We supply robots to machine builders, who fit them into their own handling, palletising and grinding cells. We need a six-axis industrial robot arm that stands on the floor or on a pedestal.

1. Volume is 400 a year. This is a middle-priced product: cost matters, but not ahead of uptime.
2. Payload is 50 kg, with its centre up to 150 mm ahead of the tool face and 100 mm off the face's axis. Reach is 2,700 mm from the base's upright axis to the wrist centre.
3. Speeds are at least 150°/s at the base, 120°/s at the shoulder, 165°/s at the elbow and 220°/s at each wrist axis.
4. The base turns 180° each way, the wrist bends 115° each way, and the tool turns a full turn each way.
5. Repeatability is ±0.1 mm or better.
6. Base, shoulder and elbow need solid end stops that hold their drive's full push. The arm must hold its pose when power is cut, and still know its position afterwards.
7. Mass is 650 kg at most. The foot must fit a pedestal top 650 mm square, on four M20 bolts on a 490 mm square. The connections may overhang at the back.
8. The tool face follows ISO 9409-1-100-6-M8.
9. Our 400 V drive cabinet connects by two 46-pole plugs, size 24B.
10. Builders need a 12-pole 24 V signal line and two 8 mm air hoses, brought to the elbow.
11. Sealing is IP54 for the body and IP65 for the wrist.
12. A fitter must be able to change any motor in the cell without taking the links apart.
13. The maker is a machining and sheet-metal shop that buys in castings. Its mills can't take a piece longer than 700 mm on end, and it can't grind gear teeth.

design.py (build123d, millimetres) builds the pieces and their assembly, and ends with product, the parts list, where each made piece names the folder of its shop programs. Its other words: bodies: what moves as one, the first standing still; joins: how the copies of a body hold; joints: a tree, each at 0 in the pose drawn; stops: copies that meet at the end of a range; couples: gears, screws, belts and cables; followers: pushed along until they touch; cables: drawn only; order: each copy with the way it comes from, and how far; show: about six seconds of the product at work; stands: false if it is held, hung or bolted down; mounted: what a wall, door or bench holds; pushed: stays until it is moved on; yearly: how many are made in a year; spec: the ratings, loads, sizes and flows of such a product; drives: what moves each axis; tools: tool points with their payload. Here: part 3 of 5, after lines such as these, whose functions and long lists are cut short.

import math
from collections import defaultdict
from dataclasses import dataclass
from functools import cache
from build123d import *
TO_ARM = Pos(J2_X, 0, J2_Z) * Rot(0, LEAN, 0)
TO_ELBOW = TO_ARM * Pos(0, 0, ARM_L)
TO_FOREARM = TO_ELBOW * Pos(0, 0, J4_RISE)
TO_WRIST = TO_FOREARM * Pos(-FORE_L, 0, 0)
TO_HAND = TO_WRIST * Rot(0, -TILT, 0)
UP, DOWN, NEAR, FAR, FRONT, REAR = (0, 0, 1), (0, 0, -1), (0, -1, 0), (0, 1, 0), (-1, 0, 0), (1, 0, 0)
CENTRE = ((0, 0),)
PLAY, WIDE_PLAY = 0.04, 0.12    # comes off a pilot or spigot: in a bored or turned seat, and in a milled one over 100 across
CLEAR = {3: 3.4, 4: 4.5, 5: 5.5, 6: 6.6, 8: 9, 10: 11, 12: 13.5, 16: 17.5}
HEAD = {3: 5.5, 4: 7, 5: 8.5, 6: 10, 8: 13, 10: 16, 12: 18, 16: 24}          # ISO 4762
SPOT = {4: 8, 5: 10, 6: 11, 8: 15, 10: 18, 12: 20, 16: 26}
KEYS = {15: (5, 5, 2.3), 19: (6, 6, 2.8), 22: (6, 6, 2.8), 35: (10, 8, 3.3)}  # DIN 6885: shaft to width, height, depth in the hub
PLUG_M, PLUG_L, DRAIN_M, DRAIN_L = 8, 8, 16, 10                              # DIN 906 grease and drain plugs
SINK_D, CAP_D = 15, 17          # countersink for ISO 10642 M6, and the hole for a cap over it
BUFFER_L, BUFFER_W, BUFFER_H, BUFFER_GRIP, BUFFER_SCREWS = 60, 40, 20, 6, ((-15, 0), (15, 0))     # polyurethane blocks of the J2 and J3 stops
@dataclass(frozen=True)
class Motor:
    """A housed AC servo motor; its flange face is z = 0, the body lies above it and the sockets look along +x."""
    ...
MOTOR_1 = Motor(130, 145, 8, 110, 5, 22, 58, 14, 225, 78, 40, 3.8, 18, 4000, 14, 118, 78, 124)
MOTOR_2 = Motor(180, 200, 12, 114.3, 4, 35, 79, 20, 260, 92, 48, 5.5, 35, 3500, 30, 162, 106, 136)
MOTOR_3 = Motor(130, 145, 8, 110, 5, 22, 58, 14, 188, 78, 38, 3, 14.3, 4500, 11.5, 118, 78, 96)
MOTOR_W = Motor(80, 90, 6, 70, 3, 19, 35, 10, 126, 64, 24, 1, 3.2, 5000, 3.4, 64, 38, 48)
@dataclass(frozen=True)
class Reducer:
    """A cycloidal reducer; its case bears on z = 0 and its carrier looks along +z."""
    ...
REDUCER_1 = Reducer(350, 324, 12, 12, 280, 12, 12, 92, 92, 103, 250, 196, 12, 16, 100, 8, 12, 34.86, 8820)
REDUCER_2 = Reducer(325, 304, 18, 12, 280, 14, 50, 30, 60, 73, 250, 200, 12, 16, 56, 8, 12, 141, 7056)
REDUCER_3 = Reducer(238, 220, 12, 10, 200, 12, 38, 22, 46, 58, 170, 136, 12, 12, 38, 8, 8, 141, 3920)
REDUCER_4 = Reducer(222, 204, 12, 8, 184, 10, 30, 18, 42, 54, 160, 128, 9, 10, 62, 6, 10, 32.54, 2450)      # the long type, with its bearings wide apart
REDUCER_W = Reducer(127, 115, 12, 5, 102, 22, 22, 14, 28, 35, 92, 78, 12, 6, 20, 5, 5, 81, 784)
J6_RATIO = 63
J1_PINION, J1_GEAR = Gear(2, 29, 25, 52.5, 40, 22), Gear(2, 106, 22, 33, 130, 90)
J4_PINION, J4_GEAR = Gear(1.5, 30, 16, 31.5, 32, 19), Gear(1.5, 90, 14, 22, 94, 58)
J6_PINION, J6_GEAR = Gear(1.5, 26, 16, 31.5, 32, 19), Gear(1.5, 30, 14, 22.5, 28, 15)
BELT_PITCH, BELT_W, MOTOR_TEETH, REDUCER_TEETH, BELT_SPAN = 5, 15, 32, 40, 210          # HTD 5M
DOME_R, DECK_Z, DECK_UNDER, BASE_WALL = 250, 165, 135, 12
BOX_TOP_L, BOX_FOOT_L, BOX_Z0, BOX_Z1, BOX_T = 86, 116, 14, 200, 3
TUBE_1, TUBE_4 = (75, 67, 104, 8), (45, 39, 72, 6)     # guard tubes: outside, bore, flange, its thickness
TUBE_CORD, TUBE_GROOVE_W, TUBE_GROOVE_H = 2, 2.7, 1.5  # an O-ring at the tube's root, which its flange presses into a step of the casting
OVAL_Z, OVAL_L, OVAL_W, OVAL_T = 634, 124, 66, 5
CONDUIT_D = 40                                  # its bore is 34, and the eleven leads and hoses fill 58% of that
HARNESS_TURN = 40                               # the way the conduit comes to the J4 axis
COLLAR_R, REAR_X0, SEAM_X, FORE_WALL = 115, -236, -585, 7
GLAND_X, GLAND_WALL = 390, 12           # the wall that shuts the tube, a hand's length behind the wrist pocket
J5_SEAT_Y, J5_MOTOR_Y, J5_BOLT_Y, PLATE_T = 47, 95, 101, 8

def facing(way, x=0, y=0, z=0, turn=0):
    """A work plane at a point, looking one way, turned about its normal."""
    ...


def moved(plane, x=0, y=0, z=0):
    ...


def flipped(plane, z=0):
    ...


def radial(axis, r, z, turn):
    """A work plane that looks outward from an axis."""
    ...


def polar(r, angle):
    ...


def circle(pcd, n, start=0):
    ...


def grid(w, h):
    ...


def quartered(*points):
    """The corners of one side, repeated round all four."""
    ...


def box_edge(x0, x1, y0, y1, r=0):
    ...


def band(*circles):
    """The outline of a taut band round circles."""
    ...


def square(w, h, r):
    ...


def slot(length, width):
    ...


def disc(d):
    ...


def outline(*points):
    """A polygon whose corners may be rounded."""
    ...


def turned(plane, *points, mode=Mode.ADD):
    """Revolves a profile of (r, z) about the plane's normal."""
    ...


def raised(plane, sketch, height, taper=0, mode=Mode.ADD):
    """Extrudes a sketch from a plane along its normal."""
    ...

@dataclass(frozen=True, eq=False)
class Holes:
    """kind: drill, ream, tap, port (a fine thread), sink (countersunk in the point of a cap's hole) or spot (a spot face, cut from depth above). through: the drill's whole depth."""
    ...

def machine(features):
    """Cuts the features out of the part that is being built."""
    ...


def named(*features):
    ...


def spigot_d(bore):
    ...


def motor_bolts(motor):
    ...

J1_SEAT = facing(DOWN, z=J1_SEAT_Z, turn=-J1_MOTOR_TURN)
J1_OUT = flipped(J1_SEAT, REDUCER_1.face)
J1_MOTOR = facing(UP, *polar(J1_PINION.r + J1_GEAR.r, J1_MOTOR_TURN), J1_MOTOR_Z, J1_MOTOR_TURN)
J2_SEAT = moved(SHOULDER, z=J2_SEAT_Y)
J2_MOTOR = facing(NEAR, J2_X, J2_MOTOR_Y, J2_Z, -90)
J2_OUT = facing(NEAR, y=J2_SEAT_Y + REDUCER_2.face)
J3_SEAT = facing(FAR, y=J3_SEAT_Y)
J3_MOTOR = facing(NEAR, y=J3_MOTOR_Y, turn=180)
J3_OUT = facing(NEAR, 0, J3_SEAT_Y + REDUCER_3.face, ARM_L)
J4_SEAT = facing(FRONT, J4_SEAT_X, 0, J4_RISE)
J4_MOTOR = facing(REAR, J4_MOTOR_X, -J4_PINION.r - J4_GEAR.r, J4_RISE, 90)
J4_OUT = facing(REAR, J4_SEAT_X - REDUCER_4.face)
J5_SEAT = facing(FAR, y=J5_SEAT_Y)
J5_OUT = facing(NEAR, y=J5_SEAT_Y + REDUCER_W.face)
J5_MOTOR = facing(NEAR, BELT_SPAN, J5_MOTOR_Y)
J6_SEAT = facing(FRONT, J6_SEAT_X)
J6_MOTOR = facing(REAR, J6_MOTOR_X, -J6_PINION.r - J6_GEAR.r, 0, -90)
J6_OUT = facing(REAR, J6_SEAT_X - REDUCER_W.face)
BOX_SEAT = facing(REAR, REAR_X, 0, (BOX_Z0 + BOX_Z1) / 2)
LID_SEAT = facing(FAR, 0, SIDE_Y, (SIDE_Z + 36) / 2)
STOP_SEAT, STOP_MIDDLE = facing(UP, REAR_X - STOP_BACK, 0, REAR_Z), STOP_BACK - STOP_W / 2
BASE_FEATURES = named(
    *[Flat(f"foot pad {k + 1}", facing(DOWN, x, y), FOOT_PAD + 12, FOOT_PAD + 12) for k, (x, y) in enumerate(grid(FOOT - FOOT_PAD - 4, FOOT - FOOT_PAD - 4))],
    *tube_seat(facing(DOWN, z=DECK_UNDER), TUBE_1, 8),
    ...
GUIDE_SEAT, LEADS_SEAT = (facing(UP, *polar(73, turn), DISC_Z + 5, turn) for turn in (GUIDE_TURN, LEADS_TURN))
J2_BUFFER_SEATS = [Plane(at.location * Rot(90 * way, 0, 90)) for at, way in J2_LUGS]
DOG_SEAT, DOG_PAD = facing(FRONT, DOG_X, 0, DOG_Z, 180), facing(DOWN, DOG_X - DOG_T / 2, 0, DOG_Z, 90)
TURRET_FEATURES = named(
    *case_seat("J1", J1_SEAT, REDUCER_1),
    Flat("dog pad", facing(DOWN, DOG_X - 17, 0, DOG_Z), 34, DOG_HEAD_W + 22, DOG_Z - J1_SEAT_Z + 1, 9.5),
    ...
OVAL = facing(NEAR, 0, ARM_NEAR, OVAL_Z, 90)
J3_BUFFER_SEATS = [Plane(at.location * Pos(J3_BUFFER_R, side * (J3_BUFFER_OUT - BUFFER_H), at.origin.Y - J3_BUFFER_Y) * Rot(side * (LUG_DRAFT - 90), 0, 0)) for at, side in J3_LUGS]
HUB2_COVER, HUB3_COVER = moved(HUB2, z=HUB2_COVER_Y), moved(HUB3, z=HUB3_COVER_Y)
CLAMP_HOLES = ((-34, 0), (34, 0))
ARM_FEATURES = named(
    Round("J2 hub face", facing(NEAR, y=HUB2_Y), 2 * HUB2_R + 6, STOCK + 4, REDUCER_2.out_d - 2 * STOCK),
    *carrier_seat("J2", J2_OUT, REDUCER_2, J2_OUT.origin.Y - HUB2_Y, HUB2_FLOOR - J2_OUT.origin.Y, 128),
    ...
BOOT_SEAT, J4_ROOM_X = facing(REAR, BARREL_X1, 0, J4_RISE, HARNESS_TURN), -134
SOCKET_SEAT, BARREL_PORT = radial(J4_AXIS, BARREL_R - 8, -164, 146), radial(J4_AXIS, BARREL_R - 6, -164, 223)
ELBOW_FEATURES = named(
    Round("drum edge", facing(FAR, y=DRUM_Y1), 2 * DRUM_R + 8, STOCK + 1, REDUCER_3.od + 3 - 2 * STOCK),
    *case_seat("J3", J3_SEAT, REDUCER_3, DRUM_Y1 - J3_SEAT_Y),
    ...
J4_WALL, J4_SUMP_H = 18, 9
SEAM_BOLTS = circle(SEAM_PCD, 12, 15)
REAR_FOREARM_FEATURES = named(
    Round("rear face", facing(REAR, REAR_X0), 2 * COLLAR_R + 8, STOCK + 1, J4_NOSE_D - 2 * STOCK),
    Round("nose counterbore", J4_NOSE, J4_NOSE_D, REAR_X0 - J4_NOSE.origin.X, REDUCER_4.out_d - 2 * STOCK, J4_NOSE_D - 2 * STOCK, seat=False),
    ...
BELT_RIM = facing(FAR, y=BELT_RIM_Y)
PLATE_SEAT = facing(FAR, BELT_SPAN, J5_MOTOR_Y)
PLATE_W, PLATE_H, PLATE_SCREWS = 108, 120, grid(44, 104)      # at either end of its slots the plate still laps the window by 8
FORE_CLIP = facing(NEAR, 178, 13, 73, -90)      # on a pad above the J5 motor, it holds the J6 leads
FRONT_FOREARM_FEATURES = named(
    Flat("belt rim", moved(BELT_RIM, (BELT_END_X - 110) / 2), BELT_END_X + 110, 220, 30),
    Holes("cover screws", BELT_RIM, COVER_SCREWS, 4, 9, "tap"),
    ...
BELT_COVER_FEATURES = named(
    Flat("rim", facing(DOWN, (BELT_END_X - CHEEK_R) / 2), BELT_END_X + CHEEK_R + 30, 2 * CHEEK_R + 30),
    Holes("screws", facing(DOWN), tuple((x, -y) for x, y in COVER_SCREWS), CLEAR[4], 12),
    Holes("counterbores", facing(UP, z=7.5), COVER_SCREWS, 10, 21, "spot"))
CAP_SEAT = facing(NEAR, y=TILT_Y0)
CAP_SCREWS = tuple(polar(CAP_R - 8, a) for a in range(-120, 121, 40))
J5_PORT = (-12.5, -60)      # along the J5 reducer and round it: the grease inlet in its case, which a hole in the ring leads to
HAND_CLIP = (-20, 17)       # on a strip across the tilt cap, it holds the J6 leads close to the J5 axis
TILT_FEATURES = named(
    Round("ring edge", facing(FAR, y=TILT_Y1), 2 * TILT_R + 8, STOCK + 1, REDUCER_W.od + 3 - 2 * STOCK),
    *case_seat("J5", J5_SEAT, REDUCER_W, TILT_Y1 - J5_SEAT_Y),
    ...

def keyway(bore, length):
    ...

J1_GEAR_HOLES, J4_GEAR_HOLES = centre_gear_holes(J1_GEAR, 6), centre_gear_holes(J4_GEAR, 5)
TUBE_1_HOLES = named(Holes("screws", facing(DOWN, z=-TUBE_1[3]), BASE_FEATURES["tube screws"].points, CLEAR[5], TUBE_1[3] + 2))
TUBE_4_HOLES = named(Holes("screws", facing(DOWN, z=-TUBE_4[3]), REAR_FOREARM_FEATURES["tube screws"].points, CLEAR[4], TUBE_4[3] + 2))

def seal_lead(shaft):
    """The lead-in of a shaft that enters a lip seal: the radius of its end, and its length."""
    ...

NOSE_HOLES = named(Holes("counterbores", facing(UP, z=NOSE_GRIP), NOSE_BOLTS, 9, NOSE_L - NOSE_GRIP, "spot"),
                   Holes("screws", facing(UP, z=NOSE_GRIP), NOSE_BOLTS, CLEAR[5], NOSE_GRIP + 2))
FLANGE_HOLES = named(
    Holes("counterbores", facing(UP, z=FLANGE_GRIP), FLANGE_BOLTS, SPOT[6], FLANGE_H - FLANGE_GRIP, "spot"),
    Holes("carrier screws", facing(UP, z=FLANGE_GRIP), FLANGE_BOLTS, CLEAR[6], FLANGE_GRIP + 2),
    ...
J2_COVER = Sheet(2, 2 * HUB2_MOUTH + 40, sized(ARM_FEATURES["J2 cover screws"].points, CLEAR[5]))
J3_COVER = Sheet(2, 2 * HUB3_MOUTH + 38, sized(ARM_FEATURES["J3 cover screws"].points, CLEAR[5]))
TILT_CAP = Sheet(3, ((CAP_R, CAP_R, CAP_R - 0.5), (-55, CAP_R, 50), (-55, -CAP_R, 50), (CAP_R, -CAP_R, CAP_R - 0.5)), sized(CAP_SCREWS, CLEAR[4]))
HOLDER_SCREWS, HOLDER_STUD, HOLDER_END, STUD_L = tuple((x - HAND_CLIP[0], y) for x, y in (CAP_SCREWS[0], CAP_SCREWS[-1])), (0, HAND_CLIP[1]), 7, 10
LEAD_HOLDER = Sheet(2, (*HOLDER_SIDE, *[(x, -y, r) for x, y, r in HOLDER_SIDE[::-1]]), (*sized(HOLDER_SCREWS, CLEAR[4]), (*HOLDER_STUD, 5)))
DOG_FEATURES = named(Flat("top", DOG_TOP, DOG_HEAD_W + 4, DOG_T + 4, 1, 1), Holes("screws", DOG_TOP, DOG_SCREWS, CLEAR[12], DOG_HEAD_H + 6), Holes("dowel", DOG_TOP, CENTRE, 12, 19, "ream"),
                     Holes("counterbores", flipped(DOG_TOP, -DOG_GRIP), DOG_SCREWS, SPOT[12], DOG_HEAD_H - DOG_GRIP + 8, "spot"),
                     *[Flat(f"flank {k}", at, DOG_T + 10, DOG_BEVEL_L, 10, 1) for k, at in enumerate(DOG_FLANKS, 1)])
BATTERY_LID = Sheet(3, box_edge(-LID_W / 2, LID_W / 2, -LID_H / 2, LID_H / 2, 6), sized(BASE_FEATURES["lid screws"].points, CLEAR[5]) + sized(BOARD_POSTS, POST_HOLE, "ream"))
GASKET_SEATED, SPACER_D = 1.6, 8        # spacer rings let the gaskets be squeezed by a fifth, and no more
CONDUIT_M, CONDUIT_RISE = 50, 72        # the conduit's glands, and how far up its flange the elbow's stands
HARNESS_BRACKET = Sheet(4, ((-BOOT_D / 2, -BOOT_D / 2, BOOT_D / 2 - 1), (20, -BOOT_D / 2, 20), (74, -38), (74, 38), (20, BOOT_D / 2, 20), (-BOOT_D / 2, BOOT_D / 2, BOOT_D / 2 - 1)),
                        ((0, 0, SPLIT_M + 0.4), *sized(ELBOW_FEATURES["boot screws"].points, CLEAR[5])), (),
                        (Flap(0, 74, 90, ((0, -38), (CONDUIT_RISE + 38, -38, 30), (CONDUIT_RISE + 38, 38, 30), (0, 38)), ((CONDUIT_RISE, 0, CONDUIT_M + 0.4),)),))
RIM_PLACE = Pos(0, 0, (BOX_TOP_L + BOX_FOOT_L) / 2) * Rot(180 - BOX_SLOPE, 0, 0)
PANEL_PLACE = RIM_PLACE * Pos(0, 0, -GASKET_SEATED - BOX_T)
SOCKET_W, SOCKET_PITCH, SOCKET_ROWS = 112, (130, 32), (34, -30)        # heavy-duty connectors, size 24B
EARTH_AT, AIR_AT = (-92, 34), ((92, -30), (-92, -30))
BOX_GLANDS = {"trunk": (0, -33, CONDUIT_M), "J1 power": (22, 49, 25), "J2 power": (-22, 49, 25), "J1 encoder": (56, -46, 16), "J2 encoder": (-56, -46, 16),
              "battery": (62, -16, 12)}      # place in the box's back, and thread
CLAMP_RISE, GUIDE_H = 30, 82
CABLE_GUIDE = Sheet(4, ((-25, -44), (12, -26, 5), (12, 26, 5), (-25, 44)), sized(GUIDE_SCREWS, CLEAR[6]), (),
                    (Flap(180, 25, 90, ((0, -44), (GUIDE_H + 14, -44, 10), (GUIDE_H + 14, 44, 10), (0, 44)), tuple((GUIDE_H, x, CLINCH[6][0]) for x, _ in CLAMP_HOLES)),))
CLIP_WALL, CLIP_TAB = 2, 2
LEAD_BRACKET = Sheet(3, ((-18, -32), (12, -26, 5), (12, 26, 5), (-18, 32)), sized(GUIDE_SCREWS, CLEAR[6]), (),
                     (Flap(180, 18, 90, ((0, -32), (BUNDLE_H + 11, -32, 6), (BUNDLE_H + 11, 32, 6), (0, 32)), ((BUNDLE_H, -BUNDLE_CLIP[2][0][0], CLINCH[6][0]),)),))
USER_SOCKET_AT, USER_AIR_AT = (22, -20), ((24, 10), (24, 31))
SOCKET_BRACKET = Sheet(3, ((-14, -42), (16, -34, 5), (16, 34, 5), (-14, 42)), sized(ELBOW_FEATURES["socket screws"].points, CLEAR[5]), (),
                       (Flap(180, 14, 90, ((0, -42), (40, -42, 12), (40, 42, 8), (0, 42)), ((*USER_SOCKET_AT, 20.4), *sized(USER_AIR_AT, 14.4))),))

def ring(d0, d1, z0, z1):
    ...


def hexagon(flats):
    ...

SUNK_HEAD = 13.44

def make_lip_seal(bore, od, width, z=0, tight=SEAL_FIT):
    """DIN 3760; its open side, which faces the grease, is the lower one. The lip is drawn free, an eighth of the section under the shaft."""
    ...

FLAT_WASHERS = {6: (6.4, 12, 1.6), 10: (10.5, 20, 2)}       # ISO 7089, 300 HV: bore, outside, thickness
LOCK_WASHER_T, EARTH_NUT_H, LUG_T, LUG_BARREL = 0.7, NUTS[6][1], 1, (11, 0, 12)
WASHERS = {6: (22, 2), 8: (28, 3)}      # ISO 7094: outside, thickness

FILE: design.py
@cache
def make_washer(m):
    return ring(CLEAR[m], WASHERS[m][0], 0, WASHERS[m][1])


# ---------------------------------------------------------------- servo motors: each is one bought unit, drawn in its parts
MOTOR_BEARING = {19: (25, 47, 12), 22: (30, 62, 16), 35: (40, 80, 18)}      # by shaft: 6005, 6206, 6208
AIR_GAP, WINDING_HEAD = 0.6, 9
END_THREAD = {15: 6, 19: 6, 22: 8, 35: 12}                                  # DIN 332 D
PLUGS = {"Power plug": (29, 20, 40), "Encoder plug": (23, 16, 34), "Wrist power plug": (21, 13, 28), "Wrist plug": (18, 10, 22)}   # M23, M17, M15, M12: barrel, rise to the elbow, leg


def face_ring(pilot):
    """The O-ring in a motor's flange, round its pilot: bore and cord."""
    return (round(pilot + 3), 1.5) if pilot < 100 else (round(pilot + 5), 2)


def core_ends(motor):
    """Where the laminations of stator and rotor begin and end."""
    start = MOTOR_BEARING[motor.shaft][2] + WINDING_HEAD + 5
    return start, start + motor.core


def sockets(motor):
    """The power and the encoder socket: the plug that fits, and the plane of its mouth. No power plug has an encoder plug's thread."""
    small, half = motor.frame < 100, motor.frame / 2
    return (("Wrist power plug" if small else "Power plug", facing(REAR, half + (3 if small else motor.frame // 8), 0, motor.body - (14 if small else 34))),
            ("Wrist plug" if small else "Encoder plug", facing(REAR, half + (3 if small else -2), 0, motor.body + motor.cap_l / 2)))


@cache
def make_motor_frame(motor):
    m, half, bolt = motor, motor.frame / 2, motor.pcd / math.sqrt(8)
    journal, seat, width = MOTOR_BEARING[m.shaft]
    notch, bore, top = bolt - HEAD[m.m] / 2 - 2, m.stator / 2, m.body + m.cap_l
    corner = ((half, notch, 2), (notch, notch, HEAD[m.m] / 2), (notch, half, 2))
    section = outline(*quartered(*corner))
    shield = outline(*quartered((half - 0.5, notch - 1, 3), (notch + 1, notch + 1, 3), (notch - 1, half - 0.5, 3)))
    ring_bore, cord = face_ring(m.pilot)
    with BuildPart() as p:
        raised(Plane.XY, square(m.frame, m.frame, m.frame / 12), m.flange)
        raised(Plane.XY.offset(m.flange), shield, m.flange)
        raised(Plane.XY.offset(2 * m.flange), section, 0.8 * m.body - 2 * m.flange)
        raised(Plane.XY.offset(0.8 * m.body), shield, 0.2 * m.body)
        # The rear shield has a hole for a lifting eye on each side; on the small motors, two screws for the brake
        for way in (NEAR, FAR):
            for x in ((m.frame / 4,) if m.frame > 100 else (-m.frame / 5, m.frame / 5)):
                raised(flipped(facing(way, x, way[1] * half, 0.88 * m.body)), disc(round(m.frame / 18)), m.frame / 16, mode=Mode.SUBTRACT)
        c, k = m.cap / 2, 0.34 * m.cap
        raised(Plane.XY.offset(m.body), outline(*quartered((c, k, 3), (k, c, 3))), m.cap_l)
        chamfer(p.faces().sort_by(Axis.Z)[-1].edges(), 1.5)
        # Four tie screws hold the rear shield; on the larger motors the cap stands on a flange, with a screw at each corner
        head, foot = m.frame / 16, m.cap_l / 4
        heads = [(x, y, m.body) for x, y in grid(m.frame - head - 2.5, 2 * notch - 3 * head)]
        if c < notch:
            raised(Plane.XY.offset(m.body), square(m.cap + 6, m.cap + 6, head / 2 + 1), foot)
            heads += [(x, y, m.body + foot) for x, y in grid(*[m.cap + 3 - head] * 2)]
        for x, y, z in heads:
            raised(moved(Plane.XY, x, y, z), disc(head), 0.6 * head)
            raised(moved(Plane.XY, x, y, z + 0.2 * head), hexagon(head / 2), head / 2, mode=Mode.SUBTRACT)
        r = spigot_d(m.pilot) / 2
        turned(Plane.XY, (0, -m.pilot_h), (r - 0.5, -m.pilot_h), (r, 0.5 - m.pilot_h), (r, 0), (0, 0))
        for (plug, at), side in zip(sockets(m), (half, c)):
            d = PLUGS[plug][0]
            box = m.frame / 3 if plug == "Power plug" else d + 4
            raised(flipped(at), square(box, box, 4), at.origin.X - side + 2)
            raised(flipped(at), disc(d - 6), 5, mode=Mode.SUBTRACT)
        turned(Plane.XY, (0, -m.pilot_h), (journal / 2 + 0.5, -m.pilot_h), (journal / 2 + 0.5, 0), (seat / 2, 0), (seat / 2, width + 4), (bore, width + 4), (bore, m.body - width - 4),
               (seat / 2, m.body - width - 4), (seat / 2, m.body - 4), (journal / 2 + 1, m.body - 4), (journal / 2 + 1, m.body), (c - 7, m.body), (c - 7, top - 3), (0, top - 3), mode=Mode.SUBTRACT)
        add(ring(ring_bore - 0.3 * cord, ring_bore + 2.3 * cord, 0, 0.78 * cord), mode=Mode.SUBTRACT)
        add([Solid.make_cylinder(CLEAR[m.m] / 2, m.flange, moved(Plane.XY, x, y)) for x, y in grid(2 * bolt, 2 * bolt)], mode=Mode.SUBTRACT)
    return p.part


def key_on(plane, d, length):
    """A DIN 6885 key in a shaft, centred on the plane's origin."""
    w, _, depth = KEYS[d]
    raised(Plane(plane.location * Rot(0, 90, 0)), slot(length, w - 0.02), d / 2 + depth - 0.3)


def end_hole(plane, d):
    return Holes("end screw", plane, CENTRE, END_THREAD[d], 2.5 * END_THREAD[d], "tap")


@cache
def make_motor_rotor(motor):
    m, (journal, _, width), (z0, z1) = motor, MOTOR_BEARING[motor.shaft], core_ends(motor)
    r, j, core, collar = (m.shaft - 0.02) / 2, journal / 2 - 0.02, m.rotor / 2, -m.pilot_h - 1
    with BuildPart() as p:
        turned(Plane.XY, (0, -m.shaft_l), (r - 0.5, -m.shaft_l), (r, 0.5 - m.shaft_l), (r, collar), (j, collar), (j, width), (j + 3, width), (j + 3, z0), (core, z0),
               (core, z1), (j + 3, z1), (j + 3, m.body - width - 4), (j, m.body - width - 4), (j, m.body - 4), (4.5, m.body - 4), (4.5, m.body + 12), (0, m.body + 12))
        if m.frame > 100:       # holes in the laminations keep a large rotor's inertia low
            with Locations((0, 0, (z0 + z1) / 2)), PolarLocations((j + core) / 2, 8):
                Cylinder(round(m.rotor / 5) / 2, m.core, mode=Mode.SUBTRACT)
        key_on(Plane.XY.offset((collar - m.shaft_l) / 2), m.shaft, m.shaft_l + collar - 8)
        machine(named(end_hole(facing(DOWN, z=-m.shaft_l), m.shaft)))
    return p.part


@cache
def make_motor_stator(motor):
    """The laminated core, with the windings' heads at both ends."""
    (z0, z1), r0, r1 = core_ends(motor), motor.rotor / 2 + AIR_GAP, motor.stator / 2
    front, rear = z0 - WINDING_HEAD, z1 + WINDING_HEAD
    with BuildPart() as p:
        turned(Plane.XY, (r0, z0), (r0 + 2, z0), (r0 + 2, front, 3), (r1 - 3, front, 3), (r1 - 3, z0), (r1, z0), (r1, z1), (r1 - 3, z1), (r1 - 3, rear, 3), (r0 + 2, rear, 3), (r0 + 2, z1), (r0, z1))
    return p.part


@cache
def make_motor_brake(motor):
    journal, _, width = MOTOR_BEARING[motor.shaft]
    return ring(journal + 7, motor.stator, core_ends(motor)[1] + WINDING_HEAD + 4, motor.body - width - 4)


@cache
def make_motor_encoder(motor):
    with BuildPart() as p:
        r, z = motor.cap / 2 - 9, motor.body
        turned(Plane.XY, (5, z), (r, z), (r, z + motor.cap_l - 7, 2), (0, z + motor.cap_l - 7), (0, z + 13), (5, z + 13))
    return p.part


@cache
def make_motor_bearing(motor):
    journal, seat, width = MOTOR_BEARING[motor.shaft]
    return ring(journal, seat, 0, width)


@cache
def make_plug(kind):
    """A keyed angle plug with its coupling nut; the cable leaves along +x."""
    d, rise, leg = PLUGS[kind]
    with BuildPart() as p:
        turned(Plane.XY, (0, -4.5), (d / 2 - 3, -4.5), (d / 2 - 3, 0), (d / 2, 0), (d / 2, rise / 3), (d / 2 - 2, rise / 3), (d / 2 - 2, rise), (0, rise))
        turned(facing(REAR, z=rise), (0, -d / 2), (d / 2 - 1, -d / 2, d / 2 - 3), (d / 2 - 1, leg - 8), (d / 2 - 3, leg), (0, leg))
    return p.part


# ---------------------------------------------------------------- cycloidal reducers: each is one bought unit, drawn in its parts
CASE_GRIP = 40      # under the heads of screws that are sunk in a deep case


def stack(r):
    """Along a reducer: where its spur gears begin, the thickness of each layer (gears, bearing, two discs, bearing), and the radial room of its bearings."""
    start, end = 1 - r.back, r.face - 1.5 * r.out_m - 6
    return start, (end - start) / 5, r.race


def crank_r(r):
    return (r.out_d / 2 - stack(r)[2] + r.input_d / 2) / 2


def case_ring(r):
    cord = 3 if r.pilot > 190 else 2
    return round(r.pilot - 1.56 * cord), cord


def carrier_ring(r):
    cord = 3 if r.out_d > 190 else 2 if r.out_d > 100 else 1.5
    return round(r.out_pcd - CLEAR[r.out_m] - 3 * cord - 4), cord


def carrier_holes(r):
    return named(Holes("screws", facing(UP, z=r.face), tuple((x, -y) for x, y in circle(r.out_pcd, r.out_n, 180 / r.out_n)), r.out_m, 1.5 * r.out_m + 4, "tap", 1.5 * r.out_m + 4),
                 Holes("dowel", facing(UP, z=r.face), (polar(r.out_pcd / 2, 0),), r.dowel + 0.02, r.dowel + 1))


def seal_sizes(r):
    return spigot_d(r.out_d), r.out_d + min(16, r.pilot - r.out_d - 4), r.nose - (r.face - 1.5 * r.out_m - 5)


J5_CASE_PORT = Holes("grease port", radial(Plane.XY, REDUCER_W.pilot / 2, *J5_PORT), CENTRE, PLUG_M, 5, "port", 5)


@cache
def make_reducer_case(r, *ports):
    pilot, bore, (groove, cord), (_, seal, width) = spigot_d(r.pilot) / 2, r.out_d / 2 + 0.5, case_ring(r), seal_sizes(r)
    tail = [(pilot - 6, -r.back), (pilot - 6, -r.spigot)] if r.back > r.spigot else []
    nose = [(pilot, r.flange), (pilot, r.nose)] if r.nose > r.flange else []
    z = -3 - 1.35 * cord
    with BuildPart() as p:
        turned(Plane.XY, (bore, -r.back), *tail, (pilot - 1, -r.spigot), (pilot, 1 - r.spigot), (pilot, z), (groove / 2, z), (groove / 2, -3), (pilot, -3), (pilot, 0),
               (r.od / 2 - 0.5, 0), (r.od / 2, 0.5), (r.od / 2, r.flange - 0.5), (r.od / 2 - 0.5, r.flange), *nose, (seal / 2, r.nose), (seal / 2, r.nose - width), (bore, r.nose - width))
        bolts = circle(r.pcd, r.n, 180 / r.n)
        sunk = [Holes("counterbores", facing(UP, z=CASE_GRIP), bolts, SPOT[r.m], r.flange, "spot")] if r.flange > CASE_GRIP else []
        machine(named(Holes("screws", facing(UP, z=r.flange), bolts, CLEAR[r.m], r.flange + 0.5), *sunk, *ports, Holes("dowel", facing(DOWN), (polar(r.pcd / 2, 180),), r.dowel + 0.02, r.dowel + 1)))
    return p.part


def crank_d(r):
    return round(0.3 * (r.out_d / 2 - r.input_d / 2))


@cache
def make_reducer_carrier(r):
    """Two flanges on the main bearings, and three posts between them."""
    (start, layer, room), out, hollow, (groove, cord) = stack(r), spigot_d(r.out_d) / 2, r.input_d / 2 + 1, carrier_ring(r)
    race = r.out_d / 2 - room
    with BuildPart() as p:
        turned(Plane.XY, (hollow, start + 4 * layer), (race, start + 4 * layer), (race, start + 5 * layer), (out, start + 5 * layer), (out, r.face - 0.5), (out - 0.5, r.face),
               (groove / 2 + 1.15 * cord, r.face), (groove / 2 + 1.15 * cord, r.face - 0.78 * cord), (groove / 2 - 0.15 * cord, r.face - 0.78 * cord), (groove / 2 - 0.15 * cord, r.face), (hollow, r.face))
        add(ring(2 * hollow, 2 * race, start + layer, start + 2 * layer))
        with Locations((0, 0, start + 3 * layer)), PolarLocations(crank_r(r), 3, 60):
            Cylinder(0.7 * crank_d(r), 2 * layer)
        with Locations((0, 0, start + 3 * layer)), PolarLocations(crank_r(r), 3):
            Cylinder(crank_d(r) / 2, 4 * layer, mode=Mode.SUBTRACT)
        with PolarLocations((hollow + groove / 2) / 2, 3, 30):      # ways for the grease, inside the O-ring
            Hole(r.dowel / 2)
        machine(carrier_holes(r))
    return p.part


@cache
def make_reducer_bearing(r):
    _, layer, room = stack(r)
    return ring(r.out_d - 2 * room + 0.04, r.out_d + 1, 0, layer)


@cache
def make_reducer_disc(r):
    """A cycloid disc of 39 lobes, with holes for the cranks and the carrier's posts."""
    layer, tip, lobes = stack(r)[1], r.out_d / 2 - 0.3, 39
    valley = tip - r.out_d / 80
    with BuildPart() as p:
        rim = [Edge.make_three_point_arc(polar(valley, 360 * k / lobes), polar(tip, 360 * (k + 0.5) / lobes), polar(valley, 360 * (k + 1) / lobes)) for k in range(lobes)]
        raised(Plane.XY.offset(0.5), Face(Wire(rim)), layer - 1)
        Hole(r.input_d / 2 + 2)
        with PolarLocations(crank_r(r), 3, 60):
            Hole(0.7 * crank_d(r) + 1)
        with PolarLocations(crank_r(r), 3):
            Hole(crank_d(r) / 2)
    return p.part

@cache
def make_reducer_crank(r):
    """A crankshaft with its spur gear, which the input drives."""
    start, layer, _ = stack(r)
    pitch, shaft = crank_r(r) - r.input_d / 2 - 0.5, crank_d(r) / 2
    with BuildPart() as p:
        turned(Plane.XY, (0, start), (pitch, start), (pitch, start + layer - 0.5), (shaft, start + layer - 0.5), (shaft, start + 5 * layer), (0, start + 5 * layer))
    return p.part


@cache
def make_reducer_seal(r):
    bore, od, width = seal_sizes(r)
    return make_lip_seal(bore, od, width, r.nose - width, 0)


@cache
def make_input_bearing(r):
    return ring(r.input_d + 0.04, r.input_d + 2, 0, stack(r)[1])


LID_CUP = 4


def make_reducer_lid(r):
    """Closes the back of a case that is driven through its carrier; its cup steadies the input's end."""
    rim, bore, z = (r.pilot - 7) / 2, r.input_d / 2 + 0.05, -r.back
    with BuildPart() as p:
        turned(Plane.XY, (0, z - LID_CUP - 2), (bore + 3, z - LID_CUP - 2), (bore + 3, z - 1.5), (rim, z - 1.5), (rim, z), (bore, z), (bore, z - LID_CUP - 0.5), (0, z - LID_CUP - 0.5))
    return p.part


INPUT_GRIP = 25


def make_input_gear(r, motor):
    """Keyed on the motor's shaft; z = 0 bears on its collar."""
    depth = motor.shaft_l - motor.pilot_h - 0.5
    with BuildPart() as p:
        turned(Plane.XY, (motor.shaft / 2 + 0.5, 0), (r.input_d / 2, 0), (r.input_d / 2, depth + INPUT_GRIP - 1), (r.input_d / 2 - 1, depth + INPUT_GRIP),
               (CLEAR[END_THREAD[motor.shaft]] / 2, depth + INPUT_GRIP), (CLEAR[END_THREAD[motor.shaft]] / 2, depth), (motor.shaft / 2, depth), (motor.shaft / 2, 0.5))
        keyway(motor.shaft, depth)
    return p.part


def sleeve_holes(holes, z):
    screws = holes["screws"]
    return Holes("gear screws", facing(DOWN, z=z), screws.points, {CLEAR[m]: m for m in CLEAR}[screws.d], 10, "tap", 10)


J1_GEAR_Z, J4_GEAR_Z = -34, -42     # where the centre gears bear on their sleeves
J1_SLEEVE_HOLES, J4_SLEEVE_HOLES = sleeve_holes(J1_GEAR_HOLES, J1_GEAR_Z), sleeve_holes(J4_GEAR_HOLES, J4_GEAR_Z)


def input_collar(r):
    """It stands between the two input bearings, and locates the input both ways."""
    start, layer, _ = stack(r)
    return ring(r.input_d - 2, r.input_d + 1.6, start + 2 * layer + 0.03, start + 4 * layer - 0.03)


def make_input_sleeve(r, gear, holes, tube):
    z, bore, pilot = holes.at.origin.Z, tube[0] / 2 + 2.5, (gear.bore - PLAY) / 2
    with BuildPart() as p:
        turned(Plane.XY, (bore, z - 6), (pilot - 0.5, z - 6), (pilot, z - 5.5), (pilot, z), (gear.hub / 2, z), (gear.hub / 2, z + 10), (r.input_d / 2, z + 10),
               (r.input_d / 2, r.face - 8), (bore, r.face - 8))
        add(input_collar(r))
        machine(named(holes))
    return p.part


INPUT_END = 15
J5_INPUT = (106 - J5_SEAT_Y, 24)    # shoulder and length of the keyed end
J6_INPUT = (-38, -22)


def input_end(shoulder, length):
    return end_hole(facing(UP if length > 0 else DOWN, z=shoulder + length), INPUT_END)


def make_input_shaft(shoulder, length):
    # J5's key is put in after the end has passed the lip seal; drawn in one with the shaft
    r, end, way = REDUCER_W.input_d / 2, (INPUT_END - 0.02) / 2, math.copysign(1, length)
    inner, (edge, lead) = -REDUCER_W.back - LID_CUP if way > 0 else REDUCER_W.face - 8, seal_lead(REDUCER_W.input_d)
    with BuildPart() as p:
        turned(Plane.XY, (0, inner), (r, inner), (r, shoulder - lead * way), (edge, shoulder), (end, shoulder), (end, shoulder + length - way / 2), (end - 0.5, shoulder + length), (0, shoulder + length))
        add(input_collar(REDUCER_W))
        key_on(Plane.XY.offset(shoulder + length / 2), INPUT_END, 16)
        machine(named(input_end(shoulder, length)))
    return p.part


# ---------------------------------------------------------------- belt drive of J5
BELT_Y, PULLEY_END_Y = 112, 130.5
MOTOR_PULLEY, REDUCER_PULLEY = (MOTOR_TEETH, MOTOR_W.shaft, 31.5, 0), (REDUCER_TEETH, INPUT_END, 24.5, 3)     # teeth, bore, length, flanges


def pulley_r(teeth):
    return teeth * BELT_PITCH / math.tau - 0.57


def make_pulley(teeth, bore, length, flange):
    """The motor's has no flanges, so that the slack belt slides off it."""
    r, z = pulley_r(teeth), length - (PULLEY_END_Y - BELT_Y) - 1
    top = z + BELT_W + 2
    rim = [(16, z - 1.5), (r + flange, z - 1.5), (r + flange, z), (r, z), (r, top), (r + flange, top), (r + flange, top + 1.5), (16, top + 1.5)] if flange else [(16, z), (r, z), (r, top), (16, top)]
    with BuildPart() as p:
        turned(Plane.XY, (bore / 2, 0), (16, 0), *rim, (16, length), (bore / 2, length))
        with Locations((0, 0, z + BELT_W / 2 + 1)), PolarLocations(r - 0.6, teeth):
            Cylinder(1.55, BELT_W + 2, mode=Mode.SUBTRACT)
        keyway(bore, length)
    return p.part


def make_belt():
    with BuildPart() as p:
        for back, mode in ((1.8, Mode.ADD), (0, Mode.SUBTRACT)):
            raised(Plane.XY, band((BELT_SPAN, 0, pulley_r(MOTOR_TEETH) + back), (0, 0, pulley_r(REDUCER_TEETH) + back)), BELT_W, mode=mode)
    return p.part


# ---------------------------------------------------------------- connectors and harness fittings
@cache
def make_heavy_socket():
    """Bulkhead housing, size 24B, with its insert and locking lever; z = 0 bears on the panel."""
    with BuildPart() as p:
        raised(Plane.XY, square(SOCKET_PITCH[0] + 10, SOCKET_PITCH[1] + 11, 4), 4)
        raised(Plane.XY, square(SOCKET_W + 8, SOCKET_PITCH[1] + 11, 5), 27)
        raised(Plane.XY.offset(-16), square(SOCKET_W - 4, 34, 3), 16)
        raised(Plane.XY.offset(14), square(SOCKET_W, 35, 3), 13, mode=Mode.SUBTRACT)
        raised(moved(Plane.XY, 0, 24, 16), square(SOCKET_W - 10, 8, 3), 8)
        for poles, apart in ((12, 22), (11, 7.5)):
            with Locations((0, 0, 14)), GridLocations(8.2, apart, poles, 2):
                Hole(2, 8)
        with Locations(*grid(*SOCKET_PITCH)):
            Hole(CLEAR[4] / 2)
    return p.part


@cache
def make_bulkhead(d, flats, length):
    """A panel fitting that comes from +z, and takes a lock nut: the push-in air union, and the signal socket under its cap."""
    with BuildPart() as p:
        raised(Plane.XY, hexagon(flats), 5)
        turned(Plane.XY, (0, -12), (d / 2, -12), (d / 2, 5), (flats / 2 - 1, 5), (flats / 2 - 1, length, 2), (0, length))
        if d < 20:
            Hole(4)
    return p.part


@cache
def make_conduit_clamp():
    """The conduit runs along y."""
    with BuildPart() as p:
        raised(Plane.XY, square(2 * CLAMP_HOLES[1][0] + 14, 26, 5), 8)
        raised(facing(NEAR, y=13), band((0, CLAMP_RISE, CONDUIT_D / 2 + 6), (-18, 5, 4), (18, 5, 4)), 26)
        raised(facing(NEAR, y=13, z=CLAMP_RISE), disc(CONDUIT_D), 26, mode=Mode.SUBTRACT)
        with Locations(*CLAMP_HOLES):
            Hole(CLEAR[6] / 2)
    return p.part


SWIVEL_L, SWIVEL_PLAY = 40, 0.2


def swivel_rim(play, end):
    """The outside of the swivel's sleeve, with the collar that keeps it in."""
    neck, collar = CONDUIT_D / 2 + 2 + play, CONDUIT_D / 2 + 4 + play
    return (CONDUIT_D / 2, 1 - play), (neck, 1 - play), (neck, 4 - play), (collar, 4 - play), (collar, 15 + play), (neck, 15 + play), (neck, end), (CONDUIT_D / 2, end)


SWIVEL_AXIS = facing(FAR, z=CLAMP_RISE)


def make_swivel_clamp():
    """It grips the end of the conduit that leaves along -y; the sleeve turns in its other half."""
    start = moved(SWIVEL_AXIS, z=-SWIVEL_L / 2)
    with BuildPart() as p:
        raised(Plane.XY, square(2 * CLAMP_HOLES[1][0] + 14, 26, 5), 8)
        raised(facing(NEAR, y=SWIVEL_L / 2), band((0, CLAMP_RISE, CONDUIT_D / 2 + 8), (-18, 5, 4), (18, 5, 4)), SWIVEL_L)
        raised(start, disc(CONDUIT_D), SWIVEL_L, mode=Mode.SUBTRACT)
        turned(SWIVEL_AXIS, *swivel_rim(SWIVEL_PLAY, SWIVEL_L / 2), mode=Mode.SUBTRACT)
        with Locations(*CLAMP_HOLES):
            Hole(CLEAR[6] / 2)
    return p.part


def make_swivel_sleeve():
    """It grips the end of the conduit that comes from the base."""
    with BuildPart() as p:
        turned(Plane.XY, *swivel_rim(0, SWIVEL_L / 2 + 8))
    return p.part


def clip_rise(clip):
    return clip[2][0][1] / 2 + CLIP_WALL


@cache
def make_clip(clip):
    """DIN 3016: the screw stands on the origin, and the leads run along y. The liner is drawn as it sits, squeezed to their size."""
    m, width, loops = clip
    side = facing(NEAR, y=width / 2, z=clip_rise(clip))
    with BuildPart() as p:
        raised(Plane.XY, outline(*box_edge(-m - 1, loops[0][0], -width / 2, width / 2)), CLIP_TAB)
        for mode, wall in ((Mode.ADD, CLIP_WALL - 0.1), (Mode.SUBTRACT, 0)):
            for x, d in loops:
                raised(moved(side, x), disc(d + 2 * wall), width, mode=mode)
        Hole(CLEAR[m] / 2)
    return p.part


# ---------------------------------------------------------------- placing: each step of the order sets its copies on their body
PLACES, BODIES, JOINS = defaultdict(list), defaultdict(list, base=[]), []
WORLD = Location()


def point(frame, *p):
    return [round(v, 3) for v in (frame * Pos(*p)).position]


def heading(frame, *d):
    return [round(v, 6) for v in ((frame * Pos(*d)).position - frame.position).normalized()]


def fit(name, body, *places):
    first = len(PLACES[name]) + 1
    PLACES[name] += places
    copies = [f"{name}-{k}" for k in range(first, first + len(places))]
    BODIES[body] += copies
    return copies


def step(copies, frame, travel):
    """The copies come along the frame's z; a negative travel brings them from below it."""
    return {"put": copies, "from": heading(frame, 0, 0, travel), "travel": abs(travel)}


def put(name, body, places, travel=120, joined_to=None, join="press"):
    places = places if isinstance(places, list) else [places]
    copies = fit(name, body, *places)
    JOINS.extend([copy, joined_to, join] for copy in copies if joined_to)
    return step(copies, places[0], travel)


def aside(name, steps, frame, travel):
    """A group that is built on the bench, and then brought in."""
    return [{"group": name, "steps": steps}, step([f"@{name}"], frame, travel)]


def spots(frame, points, z=0):
    return [frame * Pos(x, y, z) for x, y, *_ in points]


def on(frame, holes, z=0):
    return [frame * place for place in holes.places(z)]


def screws(m, length, body, places, travel=120, kind="Screw"):
    return put(f"{kind} M{m}x{length}", body, places, travel)


def buttons(m, length, body, places):
    return screws(m, length, body, places, 40, "Button screw")


def o_ring(size, body, place, travel=60):
    return put("O-ring {}x{}".format(*size), body, place, travel)


def dowel(body, frame, holes, piece):
    return put(f"Dowel {holes.d}", body, on(frame, holes, -holes.depth), 120, f"{piece}-1")


DIAMOND_PINS = {5: "Diamond pin 5", 6: "Diamond pin 6", 8: "Diamond pin"}


def diamond_pin(body, frame, holes, piece):
    """It only stops the turn about a pilot or a round pin, which lies along x from it; its lands stand across that line."""
    return put(DIAMOND_PINS[holes.d], body, on(frame, holes, -holes.depth), 120, f"{piece}-1")


def grease_plugs(body, frame, holes):
    return put("Grease plug", body, on(frame, holes, -1.5), 80)


def lip_seal(name, body, frame, features, piece):
    """Its open side lies at the bore's mouth, toward the grease."""
    seat = features[f"{name} seal bore"]
    return put(f"{name} lip seal", body, frame * flipped(seat.at, seat.height).location, -120, f"{piece}-1")


def screws_on_washers(m, length, body, places, travel=120):
    """Where a head would bear on aluminium, or on a slot."""
    return [put(f"Flat washer M{m}", body, places, travel), screws(m, length, body, [at * Pos(0, 0, FLAT_WASHERS[m][2]) for at in places], travel)]


def seam_screw(at, xy):
    """The screw, and then its cap, come in from the side along their scoop, and then go down the hole."""
    steps = screws(6, 50, "forearm", at * Pos(0, 0, (SUNK_HEAD - SINK_D) / 2), kind="Sunk screw"), put("Screw cap", "forearm", at, joined_to="Front forearm-1")
    return [{"put": s["put"], "path": [[lift * v for v in heading(at, *UP)], [200 * v for v in heading(at, *xy, 0)]]} for s, lift in zip(steps, (60, 12))]


def buffers(body, frame, seats):
    return [s for at in seats for s in (put("Buffer", body, frame * at.location, 40), screws(6, 16, body, spots(frame * at.location, BUFFER_SCREWS, BUFFER_GRIP), 60))]


def end_screw(m, body, face, travel=60):
    return [put(f"End washer M{m}", body, face, travel), screws(m, 20 if m == 8 else 16, body, face * Pos(0, 0, WASHERS[m][1]), travel)]


@dataclass(frozen=True)
class Drive:
    """One axis: the bodies that hold its motor, its reducer's case and its carrier, and where these stand."""
    name: str
    motor: Motor
    reducer: Reducer
    ratio: float
    motor_on: str
    case_on: str
    carrier_on: str
    at_motor: Location
    at_case: Location
    at_carrier: Location

    @property
    def motor_name(self):
        return "Wrist motor" if self.motor is MOTOR_W else f"{self.name} motor"

    @property
    def collar(self):
        """On the motor's shaft collar, looking toward its end."""
        return self.at_motor * flipped(Plane.XY, -self.motor.pilot_h - 1).location


def drive(name, motor, reducer, bodies, frames, planes, ratio=None):
    at_motor, at_case, at_out = (frame * plane.location for frame, plane in zip(frames, planes))
    return Drive(name, motor, reducer, ratio or reducer.ratio, *bodies, at_motor, at_case, at_out * flipped(Plane.XY, reducer.face).location)


J1 = drive("J1", MOTOR_1, REDUCER_1, ("turret", "turret", "base"), (WORLD, WORLD, WORLD), (J1_MOTOR, J1_SEAT, J1_OUT))
J2 = drive("J2", MOTOR_2, REDUCER_2, ("turret", "turret", "arm"), (WORLD, WORLD, TO_ARM), (J2_MOTOR, J2_SEAT, J2_OUT))
J3 = drive("J3", MOTOR_3, REDUCER_3, ("elbow", "elbow", "arm"), (TO_ELBOW, TO_ELBOW, TO_ARM), (J3_MOTOR, J3_SEAT, J3_OUT))
J4 = drive("J4", MOTOR_W, REDUCER_4, ("elbow", "elbow", "forearm"), (TO_ELBOW, TO_ELBOW, TO_FOREARM), (J4_MOTOR, J4_SEAT, J4_OUT))
J5 = drive("J5", MOTOR_W, REDUCER_W, ("forearm", "hand", "forearm"), (TO_WRIST, TO_HAND, TO_WRIST), (J5_MOTOR, J5_SEAT, J5_OUT))
J6 = drive("J6", MOTOR_W, REDUCER_W, ("hand", "hand", "flange"), (TO_HAND, TO_HAND, TO_HAND), (J6_MOTOR, J6_SEAT, J6_OUT), J6_RATIO)
DRIVES = (J1, J2, J3, J4, J5, J6)
WINDINGS, PLUG_ENDS = {}, {}


def motor_unit(j):
    m, at, name = j.motor, j.at_motor, j.motor_name
    fixed = [copy for part in ("frame", "stator", "brake", "encoder") for copy in fit(f"{name} {part}", j.motor_on, at)]
    bearings = fit(f"{name} bearing", j.motor_on, at, at * Pos(0, 0, m.body - MOTOR_BEARING[m.shaft][2] - 4))
    rotor = fit(f"{name} rotor", f"{j.name} rotor", at)
    WINDINGS[j.name] = [fixed[1], *rotor]
    return {"put": fixed + bearings + rotor}


def motor_ring(j):
    size = face_ring(j.motor.pilot)
    return o_ring(size, j.motor_on, j.at_motor * Pos(0, 0, 0.39 * size[1]), -100)


def motor_screws(j, length, travel):
    return screws(j.motor.m, length, j.motor_on, spots(j.at_motor, motor_bolts(j.motor), j.motor.flange), travel)


def pinion_motor(j, gear, length):
    """A motor with its keyed pinion, bolted to its pad."""
    rotor = f"{j.name} rotor"
    bench = [motor_unit(j), motor_ring(j), put(f"{j.name} pinion", rotor, j.collar), *end_screw(END_THREAD[j.motor.shaft], rotor, j.collar * Pos(0, 0, gear.length))]
    return [*aside(f"{j.name} motor", bench, j.at_motor, 200), motor_screws(j, length, j.motor.body + 80)]


def coaxial_motor(j, length, end_length):
    """A motor whose shaft carries the reducer's input gear."""
    seat = j.collar * Pos(0, 0, j.motor.shaft_l - j.motor.pilot_h - 0.5 + INPUT_GRIP)
    return [*aside(f"{j.name} motor", [motor_unit(j), motor_ring(j)], j.at_motor, 250), motor_screws(j, length, j.motor.body + 80),
            screws(END_THREAD[j.motor.shaft], end_length, f"{j.name} rotor", seat, 160)]


def reducer_unit(j):
    """The reducer as it is bought, and its two O-rings."""
    r, name, (start, layer, _) = j.reducer, f"{j.name} reducer", stack(j.reducer)
    races, discs = ([j.at_carrier * Pos(0, 0, start + k * layer) for k in rows] for rows in ((1, 4), (2, 3)))
    copies = fit(f"{name} case", j.case_on, j.at_case) + fit(f"{name} seal", j.case_on, j.at_case) + fit(f"{name} bearing", j.case_on, *races) + \
        fit(f"{name} carrier", j.carrier_on, j.at_carrier) + fit(f"{name} disc", j.carrier_on, *discs) + \
        fit(f"{name} crank", j.carrier_on, *spots(j.at_carrier, circle(2 * crank_r(r), 3)))
    if j in (J2, J3):
        copies += fit(f"{name} input", f"{j.name} rotor", j.collar)
    else:
        copies += fit(f"{name} input", f"{j.name} input", j.at_carrier) + fit(f"{name} input bearing", j.carrier_on, *races)
    if j is J5:
        copies += fit(f"{name} lid", j.case_on, j.at_case)
    return [{"put": copies}, o_ring(case_ring(r), j.case_on, j.at_case * Pos(0, 0, -3 - 0.675 * case_ring(r)[1]), -100),
            o_ring(carrier_ring(r), j.carrier_on, j.at_carrier * Pos(0, 0, r.face - 0.39 * carrier_ring(r)[1]), 80)]


def case_screws(j, length):
    r = j.reducer
    return screws(r.m, length, j.case_on, spots(j.at_case, circle(r.pcd, r.n, 180 / r.n), min(r.flange, CASE_GRIP)), 160)


def on_input(j, z):
    return j.at_carrier * flipped(Plane.XY, z).location


def centre_gear_on(j, z, holes, m, length):
    at, body = on_input(j, z), f"{j.name} input"
    return [put(f"{j.name} gear", body, at), screws(m, length, body, on(at, holes["counterbores"]), 60)]


def guard_tube_in(name, body, at, sizes, holes, m, length, travel):
    bench = [put(name, body, at), o_ring((sizes[0], TUBE_CORD), body, at * Pos(0, 0, TUBE_GROOVE_H / 2), 260)]
    return [*aside(name, bench, at, -travel), screws(m, length, body, on(at, holes["screws"]), travel)]


def cover(name, body, at, sheet, m, length):
    return [put(name, body, at, 60), buttons(m, length, body, spots(at, sheet.holes, sheet.t))]


def plugs(j, *turns):
    steps, PLUG_ENDS[j.name] = [], []
    for (kind, socket), turn in zip(sockets(j.motor), turns):
        at, (_, rise, leg) = j.at_motor * socket.location * Rot(0, 0, turn), PLUGS[kind]
        PLUG_ENDS[j.name].append([j.motor_on, point(at, leg, 0, rise), heading(at, -1, 0, 0)])
        steps.append(put(kind, j.motor_on, at, 12))
    return steps


def clinch_nuts(m, piece, body, at, sheet, points, flap=None):
    """Pressed in from the inside of the bends."""
    face = at * sheet.plane(flap).location if flap else at
    return put(f"Clinch nut M{m}", body, spots(face, points, sheet.t), 120, f"{piece}-1")


def through_panel(name, m, body, at, t, travel=20):
    """A gland or fitting that bears on the frame's z = 0, and its lock nut behind the sheet."""
    return [put(name, body, at, 60), put(f"Lock nut M{m}", body, at * flipped(Plane.XY, -t).location, travel)]


def conduit_clamp(body, at):
    return [put("Conduit clamp", body, at, 60), screws(6, 16, body, spots(at, CLAMP_HOLES, 8), 60)]


def clip(name, sizes, body, at, length):
    return [put(name, body, at, 40), screws(sizes[0], length, body, at * Pos(0, 0, CLIP_TAB), 40)]


def outside(at, sheet, *xy):
    """On the outer face of a sheet's first flap."""
    return at * sheet.plane(sheet.flaps[0]).location * Pos(*xy) * Rot(180, 0, 0)


AT_BOX, AT_STOP, AT_GUIDE, AT_LEADS = BOX_SEAT.location, STOP_SEAT.location, GUIDE_SEAT.location, LEADS_SEAT.location
AT_BOX_RIM, AT_PANEL, AT_LID_INSIDE = AT_BOX * RIM_PLACE, AT_BOX * PANEL_PLACE, flipped(LID_SEAT, GASKET_SEATED + BATTERY_LID.t).location
AT_SOCKETS = [AT_PANEL * Pos(0, row) * Rot(180, 0, 0) for row in SOCKET_ROWS]
AT_GUIDE_CLAMP = outside(AT_GUIDE, CABLE_GUIDE, GUIDE_H, 0) * Rot(0, 0, 90)
AT_SWIVEL = AT_GUIDE_CLAMP * SWIVEL_AXIS.location
AT_BUNDLE_CLIP = outside(AT_LEADS, LEAD_BRACKET, *LEAD_BRACKET.flaps[0].holes[0][:2]) * Rot(0, 0, -90)
AT_BRACKET, AT_BOOT = TO_ELBOW * SOCKET_SEAT.location, TO_ELBOW * moved(BOOT_SEAT, z=GASKET_SEATED).location
AT_FITTINGS = AT_BRACKET * SOCKET_BRACKET.plane(SOCKET_BRACKET.flaps[0]).location * Pos(0, 0, SOCKET_BRACKET.t)
AT_SPOUT, AT_ELBOW_GLAND = outside(AT_BOOT, HARNESS_BRACKET, CONDUIT_RISE, 0), AT_BOOT * Pos(0, 0, HARNESS_BRACKET.t) * Rot(0, 0, -HARNESS_TURN)
COIL_R, COIL_TURN, COIL_RAMP, COIL_POINTS = 64, 675, 95, 8      # in the forearm the wrist leads make an open coil, which winds and unwinds with J4
AT_COIL_END = TO_WRIST * facing(REAR, GLAND_X, turn=COIL_TURN).location
AT_FORE_GLAND, AT_CAP = AT_COIL_END * Rot(0, 0, HARNESS_TURN) * Rot(180, 0, 0) * Rot(0, 0, -HARNESS_TURN), TO_HAND * CAP_SEAT.location
AT_HOLDER = AT_CAP * Pos(HAND_CLIP[0], 0, TILT_CAP.t)
AT_FORE_CLIP, AT_HAND_CLIP = TO_WRIST * FORE_CLIP.location, AT_HOLDER * Pos(*HOLDER_STUD, LEAD_HOLDER.t) * Rot(0, 0, -90)
AT_PLATE, AT_RIM = TO_WRIST * PLATE_SEAT.location, TO_WRIST * BELT_RIM.location
AT_NOSE, AT_FLANGE = J6.at_case * Pos(0, 0, REDUCER_W.flange), J6.at_carrier * Pos(0, 0, REDUCER_W.face)
AT_J5_INPUT, AT_J6_GEAR = J5.at_carrier * Pos(0, 0, J5_INPUT[0]), on_input(J6, J6_INPUT[0])
AT_GLAND, AT_DOG = on(WORLD, BASE_FEATURES["gland hole"], -10)[0] * Rot(180, 0, 0), DOG_SEAT.location
AT_BOX_GLANDS = {name: AT_BOX * Pos(x, y) * Rot(180, 0, 0) for name, (x, y, _) in BOX_GLANDS.items()}
AT_BASE_AIR, AT_USER_AIR = [AT_PANEL * Pos(*xy) * Rot(180, 0, 0) for xy in AIR_AT], spots(AT_FITTINGS, USER_AIR_AT)
AT_PANEL_EARTH, AT_BASE_EARTH = AT_PANEL * Pos(*EARTH_AT, BOX_T + LOCK_WASHER_T + EARTH_NUT_H), on(WORLD, BASE_FEATURES["earth screw"], BOX_T)[0]
AT_PANEL_STUD = AT_PANEL * Pos(*EARTH_AT) * Rot(180, 0, 0)      # its own nut holds it, and its serrated washers bite into the panel's zinc
AT_LUGS = [AT_BASE_EARTH * Pos(0, 0, LOCK_WASHER_T), AT_PANEL_EARTH * Rot(0, 0, -60), AT_PANEL_EARTH * Pos(0, 0, LUG_T) * Rot(0, 0, 90)]
AT_SEAM, AT_SEAM_HEADS = TO_FOREARM * facing(FRONT, SEAM_X).location, on(TO_WRIST, FRONT_FOREARM_FEATURES["seam screws"])

# Every screw is set with threadlocker; the screw plugs, the glands in castings, and the screws of the J4 tube and the J5 motor, whose holes go through, with thread sealant; neither is listed
# Hub covers, hatch, forearm seam, belt cover, tilt cap and the J5 motor plate lie in liquid gasket, which is not drawn
ORDER = [
    # J1: the turret is built on its reducer, and lowered on the base, which stands on trestles
    {"put": fit("Base", "base", WORLD)},
    diamond_pin("base", WORLD, BASE_FEATURES["J1 carrier dowel"], "Base"),
    {"put": fit("Gland M12", "base", AT_GLAND), "path": [[0, -60, 0], [0, 0, -200]]},
    put("Drain plug", "base", on(WORLD, BASE_FEATURES["J1 drain"], -2.5), 80),
    {"group": "J1 reducer", "steps": [*reducer_unit(J1), *centre_gear_on(J1, J1_GEAR_Z, J1_GEAR_HOLES, 6, 35)]},
    *aside("turret", [{"put": fit("Turret", "turret", WORLD)}, diamond_pin("turret", WORLD, TURRET_FEATURES["J1 case dowel"], "Turret"),
                      lip_seal("J1", "turret", WORLD, TURRET_FEATURES, "Turret"), step(["@J1 reducer"], J1.at_case, 250), case_screws(J1, 60),
                      dowel("turret", WORLD, TURRET_FEATURES["dog dowel"], "Turret"), step(fit("J1 dog", "turret", AT_DOG), DOG_PAD.location, 200),
                      screws(12, 45, "turret", on(AT_DOG, DOG_FEATURES["counterbores"]), 200)], WORLD, 200),
    screws(16, 45, "base", on(WORLD, BASE_FEATURES["J1 spot faces"]), 200),
    *guard_tube_in("J1 guard tube", "base", Pos(0, 0, DECK_UNDER), TUBE_1, TUBE_1_HOLES, 5, 16, 400),
    grease_plugs("turret", WORLD, TURRET_FEATURES["J1 grease ports"]),
    *pinion_motor(J1, J1_PINION, 30),
    # J2
    diamond_pin("turret", WORLD, TURRET_FEATURES["J2 case dowel"], "Turret"),
    *aside("J2 reducer", reducer_unit(J2), J2.at_case, 200), case_screws(J2, 50),
    grease_plugs("turret", WORLD, TURRET_FEATURES["J2 grease ports"]),
    *coaxial_motor(J2, 35, 50),
    *buffers("turret", WORLD, J2_BUFFER_SEATS),
    *aside("upper arm", [{"put": fit("Upper arm", "arm", TO_ARM)}, *[diamond_pin("arm", TO_ARM, ARM_FEATURES[f"{j} carrier dowel"], "Upper arm") for j in ("J2", "J3")],
                         *buffers("arm", TO_ARM, J3_BUFFER_SEATS)], J2.at_case, 200),
    screws(16, 45, "arm", on(TO_ARM, ARM_FEATURES["J2 spot faces"]), 200),
    # J3 and J4: the elbow is built on the bench, and hung on the arm
    {"group": "J3 reducer", "steps": reducer_unit(J3)},
    {"group": "J4 reducer", "steps": [*reducer_unit(J4), *centre_gear_on(J4, J4_GEAR_Z, J4_GEAR_HOLES, 5, 25)]},
    *aside("elbow", [{"put": fit("Elbow housing", "elbow", TO_ELBOW)}, *[diamond_pin("elbow", TO_ELBOW, ELBOW_FEATURES[f"{j} case dowel"], "Elbow housing") for j in ("J3", "J4")],
                     lip_seal("J4", "elbow", TO_ELBOW, ELBOW_FEATURES, "Elbow housing"),
                     step(["@J3 reducer"], J3.at_case, 200), case_screws(J3, 40), step(["@J4 reducer"], J4.at_case, 200), case_screws(J4, 35),
                     *[grease_plugs("elbow", TO_ELBOW, ELBOW_FEATURES[f"{j} grease ports"]) for j in ("J3", "J4", "J4 barrel")],
                     *coaxial_motor(J3, 30, 40)], J3.at_case, -200),
    screws(12, 35, "arm", on(TO_ARM, ARM_FEATURES["J3 spot faces"]), 200),
    *[grease_plugs("arm", TO_ARM, ARM_FEATURES[f"{j} grease ports"]) for j in ("J2", "J3")],
    *cover("J2 cover", "arm", TO_ARM * HUB2_COVER.location, J2_COVER, 5, 8), *cover("J3 cover", "arm", TO_ARM * HUB3_COVER.location, J3_COVER, 5, 8),
    put("Oval plug", "arm", TO_ARM * moved(OVAL, z=-OVAL_T).location, 40, "Upper arm-1", "glue"),
    *pinion_motor(J4, J4_PINION, 20),
    # forearm
    *aside("rear forearm", [{"put": fit("Rear forearm", "forearm", TO_FOREARM)},
                            dowel("forearm", TO_FOREARM, REAR_FOREARM_FEATURES["seam dowel"], "Rear forearm"),
                            *[diamond_pin("forearm", TO_FOREARM, REAR_FOREARM_FEATURES[name], "Rear forearm") for name in ("J4 carrier dowel", "diamond pin")],
                            grease_plugs("forearm", TO_FOREARM, REAR_FOREARM_FEATURES["J4 grease ports"])], J4.at_case, 200),
    *screws_on_washers(10, 35, "forearm", on(TO_FOREARM, REAR_FOREARM_FEATURES["J4 spot faces"]), 400),
    *guard_tube_in("J4 guard tube", "forearm", TO_FOREARM * moved(J4_OUT, z=-J4_WALL).location, TUBE_4, TUBE_4_HOLES, 4, 12, 500),

    *aside("front forearm", [{"put": fit("Front forearm", "forearm", TO_WRIST)}, diamond_pin("forearm", TO_WRIST, FRONT_FOREARM_FEATURES["J5 carrier dowel"], "Front forearm"),
                             lip_seal("J5", "forearm", TO_WRIST, FRONT_FOREARM_FEATURES, "Front forearm"), grease_plugs("forearm", TO_WRIST, FRONT_FOREARM_FEATURES["J5 grease ports"])],
           AT_SEAM, 200),
    *[s for at, xy in zip(AT_SEAM_HEADS, SEAM_BOLTS) for s in seam_screw(at, xy)],
    # J5 and J6: the hand is built on the bench, and bolted to the cheek
    {"group": "J5 reducer", "steps": reducer_unit(J5)},
    {"group": "J6 reducer", "steps": [*reducer_unit(J6), put("J6 gear", "J6 input", AT_J6_GEAR), *end_screw(6, "J6 input", AT_J6_GEAR * Pos(0, 0, J6_GEAR.length))]},
    {"group": "flange", "steps": [{"put": fit("Tool flange", "flange", AT_FLANGE)}, diamond_pin("flange", AT_FLANGE, FLANGE_HOLES["carrier dowel"], "Tool flange"),
                                  put("Drain plug", "flange", on(AT_FLANGE, FLANGE_HOLES["J6 drain"], -1), 60)]},
    *aside("hand", [{"put": fit("Tilt housing", "hand", TO_HAND)}, *[diamond_pin("hand", TO_HAND, TILT_FEATURES[f"{j} case dowel"], "Tilt housing") for j in ("J5", "J6")],
                    step(["@J5 reducer"], J5.at_case, 150), case_screws(J5, 25), put("Grease plug", "hand", on(J5.at_case, J5_CASE_PORT, PLUG_L - 4), 60),
                    step(["@J6 reducer"], J6.at_case, 150),
                    put("Nose ring", "hand", AT_NOSE), screws(5, 40, "hand", on(AT_NOSE, NOSE_HOLES["counterbores"])),
                    step(["@flange"], AT_FLANGE, 100), screws(6, 25, "flange", on(AT_FLANGE, FLANGE_HOLES["counterbores"]), 60),
                    put("Tilt cap", "hand", AT_CAP, 60), buttons(4, 10, "hand", spots(AT_CAP, CAP_SCREWS[1:-1], TILT_CAP.t)),
                    grease_plugs("hand", TO_HAND, TILT_FEATURES["J6 grease ports"]),
                    *pinion_motor(J6, J6_PINION, 20)], J5.at_case, -250),
    *screws_on_washers(6, 30, "forearm", on(TO_WRIST, FRONT_FOREARM_FEATURES["J5 spot faces"])),
    *aside("J5 motor", [motor_unit(J5), motor_ring(J5), put("Motor plate", "forearm", AT_PLATE), motor_screws(J5, 16, 200)], AT_PLATE, 300),
    *screws_on_washers(6, 20, "forearm", spots(AT_PLATE, PLATE_SCREWS, PLATE_T)),
    put("Motor pulley", "J5 rotor", J5.collar), *end_screw(6, "J5 rotor", J5.collar * Pos(0, 0, MOTOR_PULLEY[2])),
    put("Reducer pulley", "J5 input", AT_J5_INPUT), *end_screw(6, "J5 input", AT_J5_INPUT * Pos(0, 0, REDUCER_PULLEY[2])),
    {"put": fit("Belt", "forearm", TO_WRIST * facing(FAR, y=BELT_Y).location), "in_place": "wound"},       # endless: hooked over the flanged pulley, and slid on the plain one
    put("Belt cover", "forearm", AT_RIM), screws(4, 14, "forearm", on(AT_RIM, BELT_COVER_FEATURES["counterbores"]), 60),
